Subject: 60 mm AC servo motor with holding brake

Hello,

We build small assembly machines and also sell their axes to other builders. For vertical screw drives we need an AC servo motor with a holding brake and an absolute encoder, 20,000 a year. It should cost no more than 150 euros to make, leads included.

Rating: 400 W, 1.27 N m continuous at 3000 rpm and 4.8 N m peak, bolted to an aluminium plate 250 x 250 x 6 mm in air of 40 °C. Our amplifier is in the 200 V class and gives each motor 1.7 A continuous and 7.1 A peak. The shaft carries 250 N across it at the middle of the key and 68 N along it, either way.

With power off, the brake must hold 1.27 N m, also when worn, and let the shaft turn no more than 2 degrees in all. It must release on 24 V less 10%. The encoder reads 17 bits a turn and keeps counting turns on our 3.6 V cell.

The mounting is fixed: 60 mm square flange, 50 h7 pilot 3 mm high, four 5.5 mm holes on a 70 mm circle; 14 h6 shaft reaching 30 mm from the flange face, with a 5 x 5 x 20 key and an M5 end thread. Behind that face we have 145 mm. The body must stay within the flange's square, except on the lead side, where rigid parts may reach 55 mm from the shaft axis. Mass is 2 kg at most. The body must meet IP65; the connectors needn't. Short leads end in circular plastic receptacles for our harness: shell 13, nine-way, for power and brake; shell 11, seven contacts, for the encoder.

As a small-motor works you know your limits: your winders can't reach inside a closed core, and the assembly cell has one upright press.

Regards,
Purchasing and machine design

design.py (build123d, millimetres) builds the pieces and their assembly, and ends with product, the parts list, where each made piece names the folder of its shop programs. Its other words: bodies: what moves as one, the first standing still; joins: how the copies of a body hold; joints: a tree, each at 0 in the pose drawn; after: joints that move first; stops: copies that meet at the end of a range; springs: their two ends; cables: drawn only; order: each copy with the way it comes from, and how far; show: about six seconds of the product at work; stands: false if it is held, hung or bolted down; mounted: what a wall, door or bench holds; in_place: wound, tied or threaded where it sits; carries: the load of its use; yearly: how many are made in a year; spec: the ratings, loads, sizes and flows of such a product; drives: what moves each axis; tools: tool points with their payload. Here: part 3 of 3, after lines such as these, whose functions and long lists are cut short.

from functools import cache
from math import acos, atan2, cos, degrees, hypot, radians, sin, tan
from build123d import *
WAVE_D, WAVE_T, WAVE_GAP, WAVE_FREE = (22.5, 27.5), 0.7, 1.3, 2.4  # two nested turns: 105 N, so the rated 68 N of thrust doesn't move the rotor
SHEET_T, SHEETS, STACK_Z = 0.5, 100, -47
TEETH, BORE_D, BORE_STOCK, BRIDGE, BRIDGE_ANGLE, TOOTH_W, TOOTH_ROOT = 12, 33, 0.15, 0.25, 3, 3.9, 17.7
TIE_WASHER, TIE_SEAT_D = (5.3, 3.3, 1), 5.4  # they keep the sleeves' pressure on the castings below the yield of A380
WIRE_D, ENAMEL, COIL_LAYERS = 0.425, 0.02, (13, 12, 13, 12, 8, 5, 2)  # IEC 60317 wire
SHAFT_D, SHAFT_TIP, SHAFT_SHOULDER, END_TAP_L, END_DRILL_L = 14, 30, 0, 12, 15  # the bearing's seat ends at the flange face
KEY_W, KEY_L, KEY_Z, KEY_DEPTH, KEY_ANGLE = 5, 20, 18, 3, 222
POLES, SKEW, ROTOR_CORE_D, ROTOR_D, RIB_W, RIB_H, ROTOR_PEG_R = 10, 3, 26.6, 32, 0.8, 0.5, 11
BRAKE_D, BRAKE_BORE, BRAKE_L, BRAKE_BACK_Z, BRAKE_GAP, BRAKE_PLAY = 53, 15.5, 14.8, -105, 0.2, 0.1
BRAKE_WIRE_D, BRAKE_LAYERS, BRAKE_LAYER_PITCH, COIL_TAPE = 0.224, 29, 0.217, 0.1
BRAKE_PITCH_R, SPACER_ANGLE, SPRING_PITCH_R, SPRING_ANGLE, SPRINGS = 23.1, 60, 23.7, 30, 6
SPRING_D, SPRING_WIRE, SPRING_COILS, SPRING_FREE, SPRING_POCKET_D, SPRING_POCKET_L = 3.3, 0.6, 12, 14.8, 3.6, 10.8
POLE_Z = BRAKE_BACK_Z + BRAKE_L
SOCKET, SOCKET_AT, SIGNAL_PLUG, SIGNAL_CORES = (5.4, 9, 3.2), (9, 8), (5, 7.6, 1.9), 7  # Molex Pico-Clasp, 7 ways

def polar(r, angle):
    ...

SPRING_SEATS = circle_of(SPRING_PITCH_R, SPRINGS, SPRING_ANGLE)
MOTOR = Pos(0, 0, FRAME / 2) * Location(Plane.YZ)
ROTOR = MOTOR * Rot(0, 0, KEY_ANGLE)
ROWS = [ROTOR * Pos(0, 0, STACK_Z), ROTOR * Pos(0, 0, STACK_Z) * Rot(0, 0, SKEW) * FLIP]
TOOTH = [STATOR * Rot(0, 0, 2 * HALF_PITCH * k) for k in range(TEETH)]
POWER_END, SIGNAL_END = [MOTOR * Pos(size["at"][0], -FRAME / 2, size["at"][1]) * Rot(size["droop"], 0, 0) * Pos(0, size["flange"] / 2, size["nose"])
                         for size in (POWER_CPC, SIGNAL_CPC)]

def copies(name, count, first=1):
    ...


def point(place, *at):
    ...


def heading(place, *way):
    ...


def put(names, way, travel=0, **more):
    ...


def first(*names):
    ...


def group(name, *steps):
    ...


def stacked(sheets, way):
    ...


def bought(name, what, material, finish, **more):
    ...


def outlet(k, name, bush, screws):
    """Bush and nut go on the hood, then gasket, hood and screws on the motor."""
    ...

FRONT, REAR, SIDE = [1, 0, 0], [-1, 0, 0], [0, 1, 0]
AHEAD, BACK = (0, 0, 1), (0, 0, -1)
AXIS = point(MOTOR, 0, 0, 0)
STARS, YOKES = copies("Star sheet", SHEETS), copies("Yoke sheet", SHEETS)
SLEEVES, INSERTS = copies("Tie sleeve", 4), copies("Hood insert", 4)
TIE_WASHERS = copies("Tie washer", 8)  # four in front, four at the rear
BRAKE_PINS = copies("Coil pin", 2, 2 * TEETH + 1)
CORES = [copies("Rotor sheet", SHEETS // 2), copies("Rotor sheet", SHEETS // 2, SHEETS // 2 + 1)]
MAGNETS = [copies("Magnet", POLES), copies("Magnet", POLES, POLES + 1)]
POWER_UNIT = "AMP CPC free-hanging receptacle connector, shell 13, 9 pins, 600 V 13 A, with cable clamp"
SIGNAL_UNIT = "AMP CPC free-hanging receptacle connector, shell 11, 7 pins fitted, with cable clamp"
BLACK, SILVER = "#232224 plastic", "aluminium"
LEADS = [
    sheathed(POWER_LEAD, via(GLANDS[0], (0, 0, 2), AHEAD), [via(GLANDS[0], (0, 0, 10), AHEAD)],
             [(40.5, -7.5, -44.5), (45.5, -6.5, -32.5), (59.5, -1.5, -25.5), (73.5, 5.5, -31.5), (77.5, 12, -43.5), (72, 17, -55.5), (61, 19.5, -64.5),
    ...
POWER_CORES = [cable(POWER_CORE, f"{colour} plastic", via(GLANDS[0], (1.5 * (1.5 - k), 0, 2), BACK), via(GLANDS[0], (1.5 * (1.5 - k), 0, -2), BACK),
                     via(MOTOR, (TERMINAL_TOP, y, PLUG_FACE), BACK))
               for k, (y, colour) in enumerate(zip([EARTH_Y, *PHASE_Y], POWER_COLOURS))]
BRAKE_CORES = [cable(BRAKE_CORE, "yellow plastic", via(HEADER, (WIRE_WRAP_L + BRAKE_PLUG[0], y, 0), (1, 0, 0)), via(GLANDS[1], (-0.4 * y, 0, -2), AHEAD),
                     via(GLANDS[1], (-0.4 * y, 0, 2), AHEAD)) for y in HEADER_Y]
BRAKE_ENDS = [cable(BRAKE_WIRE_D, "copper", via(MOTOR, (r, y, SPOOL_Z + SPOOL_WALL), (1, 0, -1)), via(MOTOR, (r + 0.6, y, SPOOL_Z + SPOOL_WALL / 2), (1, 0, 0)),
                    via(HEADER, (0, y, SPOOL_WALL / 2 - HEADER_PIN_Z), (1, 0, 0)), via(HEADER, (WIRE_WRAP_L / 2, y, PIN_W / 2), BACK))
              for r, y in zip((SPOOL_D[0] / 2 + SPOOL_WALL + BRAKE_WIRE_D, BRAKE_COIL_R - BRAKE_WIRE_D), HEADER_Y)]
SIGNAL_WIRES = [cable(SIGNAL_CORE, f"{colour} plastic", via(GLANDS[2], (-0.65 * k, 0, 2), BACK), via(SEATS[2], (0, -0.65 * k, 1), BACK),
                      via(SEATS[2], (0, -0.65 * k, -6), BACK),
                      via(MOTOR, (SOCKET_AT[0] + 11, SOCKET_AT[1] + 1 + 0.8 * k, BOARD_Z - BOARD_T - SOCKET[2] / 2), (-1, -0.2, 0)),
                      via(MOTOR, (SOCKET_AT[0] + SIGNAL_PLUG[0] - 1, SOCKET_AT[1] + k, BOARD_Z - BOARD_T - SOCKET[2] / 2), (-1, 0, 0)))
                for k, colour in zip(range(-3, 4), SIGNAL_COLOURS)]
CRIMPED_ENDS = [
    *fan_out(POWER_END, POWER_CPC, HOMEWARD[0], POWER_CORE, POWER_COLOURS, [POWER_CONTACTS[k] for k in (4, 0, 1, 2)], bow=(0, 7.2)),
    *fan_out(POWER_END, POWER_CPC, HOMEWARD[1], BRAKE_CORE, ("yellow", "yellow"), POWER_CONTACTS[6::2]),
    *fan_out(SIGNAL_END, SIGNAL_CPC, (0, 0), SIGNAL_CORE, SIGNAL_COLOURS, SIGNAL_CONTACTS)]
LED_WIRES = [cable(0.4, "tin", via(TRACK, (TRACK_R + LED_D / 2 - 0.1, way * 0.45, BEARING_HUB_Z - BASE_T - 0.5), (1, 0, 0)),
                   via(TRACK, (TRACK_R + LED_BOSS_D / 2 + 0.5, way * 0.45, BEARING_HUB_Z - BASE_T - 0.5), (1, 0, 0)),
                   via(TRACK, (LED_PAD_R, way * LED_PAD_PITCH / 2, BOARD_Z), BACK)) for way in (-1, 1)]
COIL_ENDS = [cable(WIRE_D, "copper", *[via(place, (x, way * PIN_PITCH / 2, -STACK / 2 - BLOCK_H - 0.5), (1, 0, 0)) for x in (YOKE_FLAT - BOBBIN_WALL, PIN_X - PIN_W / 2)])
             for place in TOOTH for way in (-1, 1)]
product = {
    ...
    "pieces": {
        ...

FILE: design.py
        **bought("Bore circlip", "retaining ring DIN 472 35x1.5", "spring steel", "blackened steel", flexible=True),
        **bought("Shaft circlip", "retaining ring DIN 471 15x1", "spring steel", "blackened steel", flexible=True),
        **bought("Encoder shim", "shim ring DIN 988 3x6x0.3", "steel", "steel"),
        **bought("Wave washer", f"nested two-turn bearing preload wave washer {WAVE_D[0]}x{WAVE_D[1]}x{WAVE_T / 2}, {WAVE_FREE} high when free, 105 N at {WAVE_GAP}", "spring steel", "blackened steel", flexible=True),
        **bought("Toothed washer", "serrated lock washer DIN 6798 A 3.2", "spring steel", "zinc steel"),  # drawn without its teeth
        **bought("Tie washer", f"flat steel washer {TIE_WASHER[0]}x{TIE_WASHER[1]}x{TIE_WASHER[2]}, within 0.02 in thickness", "steel", "zinc steel"),
        **bought("Warning sign", "self-adhesive aluminium sign with printed film, hot surface, ISO 7010 W017, 30 mm, for 150 C", "aluminium 6061-T6", "yellow plastic"),
        **bought("Lip seal", "radial shaft seal 14x24x3 with dust lip, made to order", "rubber FKM", "black rubber", grams=1.5, flexible=True),
        **bought("Coil", f"enamelled copper winding wire {WIRE_D} mm, class 200, 8 m, wound on the bobbin", "copper", "copper", grams=10.3, flexible=True),
        **bought("Brake coil", f"enamelled copper winding wire {BRAKE_WIRE_D} mm, class 200, 118 m, wound on the spool for 24 V 0.47 A", "copper", "copper", grams=42, flexible=True),
        **bought("Brake plug", "keyed crimp plug, 2 ways, 2.5 mm pitch, 2 A, 125 C", "PBT-GF30", "white plastic", grams=0.3),
        **bought("Power sleeve", "adhesive-lined heat-shrink sleeving, 16 to 4 mm", "TPE", "black rubber", grams=1.2),
        **bought("Signal sleeve", "adhesive-lined heat-shrink sleeving, 12 to 3 mm", "TPE", "black rubber", grams=0.6),
        **bought("Magnet", "sintered NdFeB arc magnet N48SH, nickel plated", "NdFeB", "nickel", grams=3.3),
        **bought("Magnet wrap", "glass-fibre banding tape, epoxy cured", "glass fibre", "#d9cf9a plastic", grams=1.4),
        **bought("Code disc", "chrome-on-glass absolute code disc 30x10x1, 17 bit", "glass", "clear", grams=1.6),
        **bought("Turn magnet", "two-pole ring magnet 14x10x1", "NdFeB", "dark grey paint", grams=0.5),
        **bought("Encoder LED", "infrared LED 850 nm 20 mA with collimating lens, 125 C", "epoxy", "clear", grams=0.05),
        **bought("Light sensor", "photodiode array chip with amplifiers, optoQFN 5x5, 5 V, 125 C", "epoxy", "black plastic", grams=0.1),  # drawn in one with the glass spacer under the grating
        **bought("Grating", "chrome-on-glass index grating 4x4x0.5", "glass", "clear", grams=0.02),
        **bought("Signal socket", "Molex Pico-Clasp right-angle header 202396-0707, 105 C", "PA6", "#e8dfc4 plastic", grams=0.2),
        **bought("Signal plug", "Molex Pico-Clasp plug, 7 ways, with contacts, 105 C", "PA6", "white plastic", grams=0.1),  # only the part that enters the header is drawn
        **bought("Power plug", "keyed right-angle crimp plug, 3 ways and earth, 3 mm pitch, 250 V 8 A", "PBT-GF30", "white plastic", grams=1),
        **bought("Power receptacle", POWER_UNIT, "PA6", BLACK, grams=8),
        **bought("Power backshell", POWER_UNIT, "PA6", BLACK, grams=7),
        **bought("Power saddle", POWER_UNIT, "PA6", BLACK, grams=1),
        **bought("Power contact", POWER_UNIT, "brass", "gold"),
        **bought("Signal receptacle", SIGNAL_UNIT, "PA6", BLACK, grams=3),
        **bought("Signal backshell", SIGNAL_UNIT, "PA6", BLACK, grams=4),
        **bought("Signal saddle", SIGNAL_UNIT, "PA6", BLACK, grams=0.7),
        **bought("Signal contact", SIGNAL_UNIT, "brass", "gold"),
        **bought("Large cable tie", "cable tie 4.8 mm", "PA6", BLACK, grams=1.2, flexible=True),
        **bought("Small cable tie", "cable tie 2.5 mm", "PA6", BLACK, grams=0.2, flexible=True),
    },
    "bodies": {
        "stator": ["Front bracket-1"],
        "rotor": ["Shaft-1", "Output key-1", *CORES[0], *CORES[1], *MAGNETS[0], *MAGNETS[1], "Magnet wrap-1", *copies("Balance ring", 2),
                  "Front bearing inner-1", "Rear bearing inner-1", "Shaft circlip-1", "Brake hub-1", "Hub key-1", "Friction disc-1",
                  "Encoder hub-1", "Hub pin-1", "Encoder shim-1", "Code disc-1", "Turn magnet-1", "Hub screw-1"],
        "armature": ["Armature-1"],  # the friction disc floats on its hub by the brake's gap; it is listed with the rotor
    },
    "joins": [
        *[[a, b, "press"] for sheets in (STARS, YOKES, *CORES) for a, b in zip(sheets, sheets[1:])],  # each sheet's pegs are pressed into the next
        *[[a, b, "press"] for a, b in zip(STARS, YOKES)],
        *[["Stator moulding-1", name, "overmould"] for name in (*STARS, *YOKES, *copies("Bobbin", TEETH), *copies("Coil", TEETH), *copies("Coil pin", 2 * TEETH),
                                                               "Connection board-1", *copies("Phase terminal", 3), "Earth terminal-1", "Toothed washer-1", "Earth screw-1",
                                                               *SLEEVES, *INSERTS)],
        *[[f"Coil-{k}", f"Bobbin-{k}", "linked"] for k in range(1, TEETH + 1)],
        *[[f"Coil pin-{k + 1}", f"Bobbin-{k // 2 + 1}", "press"] for k in range(2 * TEETH)],
        *[[name, "Connection board-1", "solder"] for name in copies("Coil pin", 2 * TEETH) + copies("Phase terminal", 3)],
        *[[name, sheet, "press"] for name in SLEEVES for sheet in YOKES],
        *[[name, other, "press"] for name in BRAKE_PINS for other in ("Brake spool-1", "Brake plug-1")],
        *[["Power plug-1", name, "press"] for name in copies("Phase terminal", 3)],  # its spring contacts grip the blades
        *[[name, "Shaft-1", "press"] for name in (*CORES[0], *CORES[1], *copies("Balance ring", 2), "Output key-1", "Hub key-1", "Brake hub-1", "Front bearing inner-1", "Rear bearing inner-1")],
        *[[name, f"Balance ring-{k}", "glue"] for k, row in enumerate(MAGNETS, 1) for name in row],  # each is bonded along all 50 sheets of its core too
        ["Magnet wrap-1", "Magnet-1", "glue"],
        ["Large cable tie-1", "Power backshell-1", "tie"],
        ["Power sleeve-1", "Power saddle-1", "clamp"], ["Signal sleeve-1", "Signal saddle-1", "clamp"],
        ["Lip seal-1", "Front bracket-1", "press"], ["Front bearing outer-1", "Front bracket-1", "glue"], ["Hub pin-1", "Encoder hub-1", "press"],
        ["Brake coil-1", "Brake spool-1", "linked"], ["Brake spool-1", "Brake body-1", "glue"],
        ["Code disc-1", "Encoder hub-1", "glue"], ["Turn magnet-1", "Code disc-1", "glue"],  # elastic UV adhesive for 150 C, on the flat faces only
        ["Encoder LED-1", "Encoder base-1", "glue"],
        ["Warning sign-1", "Cover-1", "glue"],
        ["Light sensor-1", "Encoder board-1", "solder"], ["Grating-1", "Light sensor-1", "glue"],
        ["Signal socket-1", "Encoder board-1", "solder"], ["Signal plug-1", "Signal socket-1", "press"],  # the plug has a friction lock
        # Machine screws take medium threadlocker, and both ends of the stator a film of sealant that spares the tie washers; neither is drawn or listed
    ],
    "joints": [
        {"name": "shaft", "type": "hinge", "on": "stator", "moves": "rotor", "at": AXIS, "axis": FRONT, "after": {"brake": BRAKE_GAP}},
        {"name": "brake", "type": "slide", "on": "stator", "moves": "armature", "at": point(MOTOR, 0, 0, POLE_Z), "axis": REAR, "range": [0, BRAKE_GAP]},
    ],
    "stops": [{"joint": "brake", "at": 0, "between": ["Armature-1", "Friction disc-1"]},
              {"joint": "brake", "at": BRAKE_GAP, "between": ["Armature-1", "Brake body-1"]}],
    "springs": [{"copy": f"Brake spring-{k + 1}", "from": ["stator", point(MOTOR, x, y, POLE_Z - SPRING_POCKET_L)], "to": ["armature", point(MOTOR, x, y, POLE_Z + BRAKE_GAP)]}
                for k, (x, y) in enumerate(SPRING_SEATS)],
    "drives": [{"joint": "shaft", "by": [STARS[3 * SHEETS // 4], "Magnet-1"], "rated": 1.27, "peak": 4.8, "speed": 18000, "brake": True}],
    "tools": [{"on": "Shaft-1", "at": point(MOTOR, 0, 0, KEY_Z), "payload_kg": 25}],
    "cables": LEADS + POWER_CORES + BRAKE_CORES + BRAKE_ENDS + SIGNAL_WIRES + CRIMPED_ENDS + LED_WIRES + COIL_ENDS,
    "order": [
        # The motor is built on its shaft, which stands in the nest, so that the bearings' pressing forces pass through no balls
        first("Shaft-1"), put("Balance ring-1", REAR, 105),
        group("front core", *stacked(CORES[0], FRONT)), put("@front core", REAR, 100),
        group("rear core", *stacked(CORES[1], REAR)), put("@rear core", REAR, 75),
        *[put(name, heading(row, *polar(1, 360 * (k + 0.5) / POLES), 0), 10) for names, row in zip(MAGNETS, ROWS) for k, name in enumerate(names)],
        put("Balance ring-2", REAR, 50), {"put": ["Magnet wrap-1"], "in_place": "wound"},
        put("Hub key-1", heading(ROTOR, 1, 0, 0), 15), put("Brake hub-1", REAR, 45),  # its seat takes retaining compound for 150 C
        group("front bracket", first("Front bracket-1"), put(["Front bearing outer-1", "Front bearing inner-1"], REAR, 20), put("Bore circlip-1", REAR, 10)),
        put("@front bracket", FRONT, 50),  # a sleeve presses the inner ring through the seal's bore, with the shaft standing on its tail's shoulder
        put("Shaft circlip-1", FRONT, 35),
        put(TIE_WASHERS[:4], REAR, 10),  # the work has been turned over, so they lie in the bracket's counterbores
        group("stator", *stacked(STARS, FRONT),
              *[step for k, place in enumerate(TOOTH, 1) for step in (
                  group(f"pole {k}", first(f"Bobbin-{k}"), put(copies("Coil pin", 2, 2 * k - 1), REAR, 8), {"put": [f"Coil-{k}"], "in_place": "wound"}),
                  put(f"@pole {k}", heading(place, 1, 0, 0), 12))],
              group("yoke", *stacked(YOKES, FRONT), put(SLEEVES, FRONT, 65)), put("@yoke", FRONT, 65),
              put("Earth terminal-1", REAR, 10), put("Toothed washer-1", REAR, 10), put("Earth screw-1", REAR, 15),
              group("connection board", first("Connection board-1"), put(copies("Phase terminal", 3), FRONT, 8)), put("@connection board", REAR, 10),
              put("Stator moulding-1", FRONT, 70), put(INSERTS, SIDE, 10)),  # it is moulded round all this and the inserts, not pushed on
        put("@stator", REAR, 110),
        put(TIE_WASHERS[4:], REAR, 10),
        group("rear housing", first("Rear housing-1"), put("Bearing O-ring-1", REAR, 12),
              group("brake", first("Brake body-1"),
                    group("brake coil", first("Brake spool-1"), put(BRAKE_PINS, SIDE, 8), {"put": ["Brake coil-1"], "in_place": "wound"}), put("@brake coil", FRONT, 20),
                    put(copies("Brake spring", SPRINGS), FRONT, 15), put(copies("Brake spacer", 3), FRONT, 10), put("Armature-1", FRONT, 10),
                    put("Friction disc-1", FRONT, 10), put("Brake plate-1", FRONT, 10), put(copies("Plate screw", 3), FRONT, 15)),
              put("@brake", FRONT, 30), put(copies("Brake screw", 3), REAR, 20)),
        # 24 V on the header frees the disc while the housing goes on: it floats 0.35 at most, and the hub's nose picks it up as the shaft is turned
        put("@rear housing", REAR, 45),
        put("Brake plug-1", SIDE, 15),
        put(["Rear bearing outer-1", "Rear bearing inner-1"], REAR, 20),  # pressed by its inner ring, with the shaft standing on its tip and the flange clear of the nest
        put(copies("Body screw", 4), REAR, 115),
        put("Lip seal-1", FRONT, 35),  # over a guide cone that covers the shaft's tip and keyway
        put("Wave washer-1", REAR, 10),
        group("encoder base", first("Encoder base-1"), put("Encoder LED-1", REAR, 10)), put("@encoder base", REAR, 10),
        put("Encoder shim-1", REAR, 10),  # picked from the measured depth of the shaft's end below the posts
        group("code disc", first("Encoder hub-1"), put("Hub pin-1", heading(ROTOR, 1, 0, 0), 8), put("Code disc-1", REAR, 5), put("Turn magnet-1", REAR, 5)), put("@code disc", REAR, 15),
        put("Hub screw-1", REAR, 15),
        group("encoder board", first("Encoder board-1"), put("Light sensor-1", FRONT, 5), put("Grating-1", FRONT, 5), put("Signal socket-1", REAR, 5)),
        put("@encoder board", REAR, 10),
        put(copies("Board screw", 3), REAR, 20),
        put("Signal plug-1", SIDE, 25),  # it has first been passed through the cover's port
        # The motor is now driven from outside, and the disc's angle to the winding's voltage is stored in the encoder; pin and dowels keep it through a repair
        put("Cover O-ring-1", REAR, 15),
        put("Cover-1", REAR, 20),
        put(copies("Cover screw", 4), REAR, 25),
        put("Warning sign-1", REAR, 10),
        put("Power plug-1", SIDE, 12),
        *outlet(0, "Power", "Power bush-1", copies("Power hood screw", 4)), *outlet(1, "Brake", "Lead bush-1", copies("Hood screw", 4)),
        *outlet(2, "Encoder", "Lead bush-2", copies("Encoder hood screw", 4)),
        put(["Signal receptacle-1", "Signal backshell-1", "Signal saddle-1", *copies("Signal contact", SIGNAL_CORES)], SIDE, 30),
        put("Signal sleeve-1", heading(SIGNAL_END, *BACK), 15),
        put(copies("Saddle screw", 2, 3), SIDE, 15),
        put(["Power receptacle-1", "Power backshell-1", "Power saddle-1", *copies("Power contact", 9)], SIDE, 30),
        put("Power sleeve-1", heading(POWER_END, *BACK), 20),
        put(copies("Saddle screw", 2), SIDE, 15),
        {"put": ["Large cable tie-1", "Small cable tie-1"], "in_place": "tied"},
        put("Output key-1", heading(ROTOR, 1, 0, 0), 10),
    ],
    "show": [{"move": {"brake": BRAKE_GAP}, "seconds": 0.4}, {"move": {"shaft": 90}, "seconds": 0.7}, {"move": {"shaft": -90}, "seconds": 1},
             {"move": {"shaft": 1080}, "seconds": 3.5}, {"move": {"brake": 0}, "seconds": 0.4}],
    "carries": [{"on": ["Shaft-1"], "newtons": 250}],
    "stands": False,
    "mounted": ["Front bracket-1"],
    "spec": {"grams": 1730,
             "volts": 200, "watts": 400, "ip": 65,  # the amplifier sets the current; brake and encoder have their own rails; IP of the body only
             "mates": [["Front bracket-1", "PCD 70"], ["Shaft-1", "M5"]],
             "loads": [{"on": "Shaft-1", "newtons": 68, "way": REAR, "at": point(MOTOR, 0, 0, SHAFT_TIP)}, {"joint": "shaft", "newton_metres": 4.8}]},
}
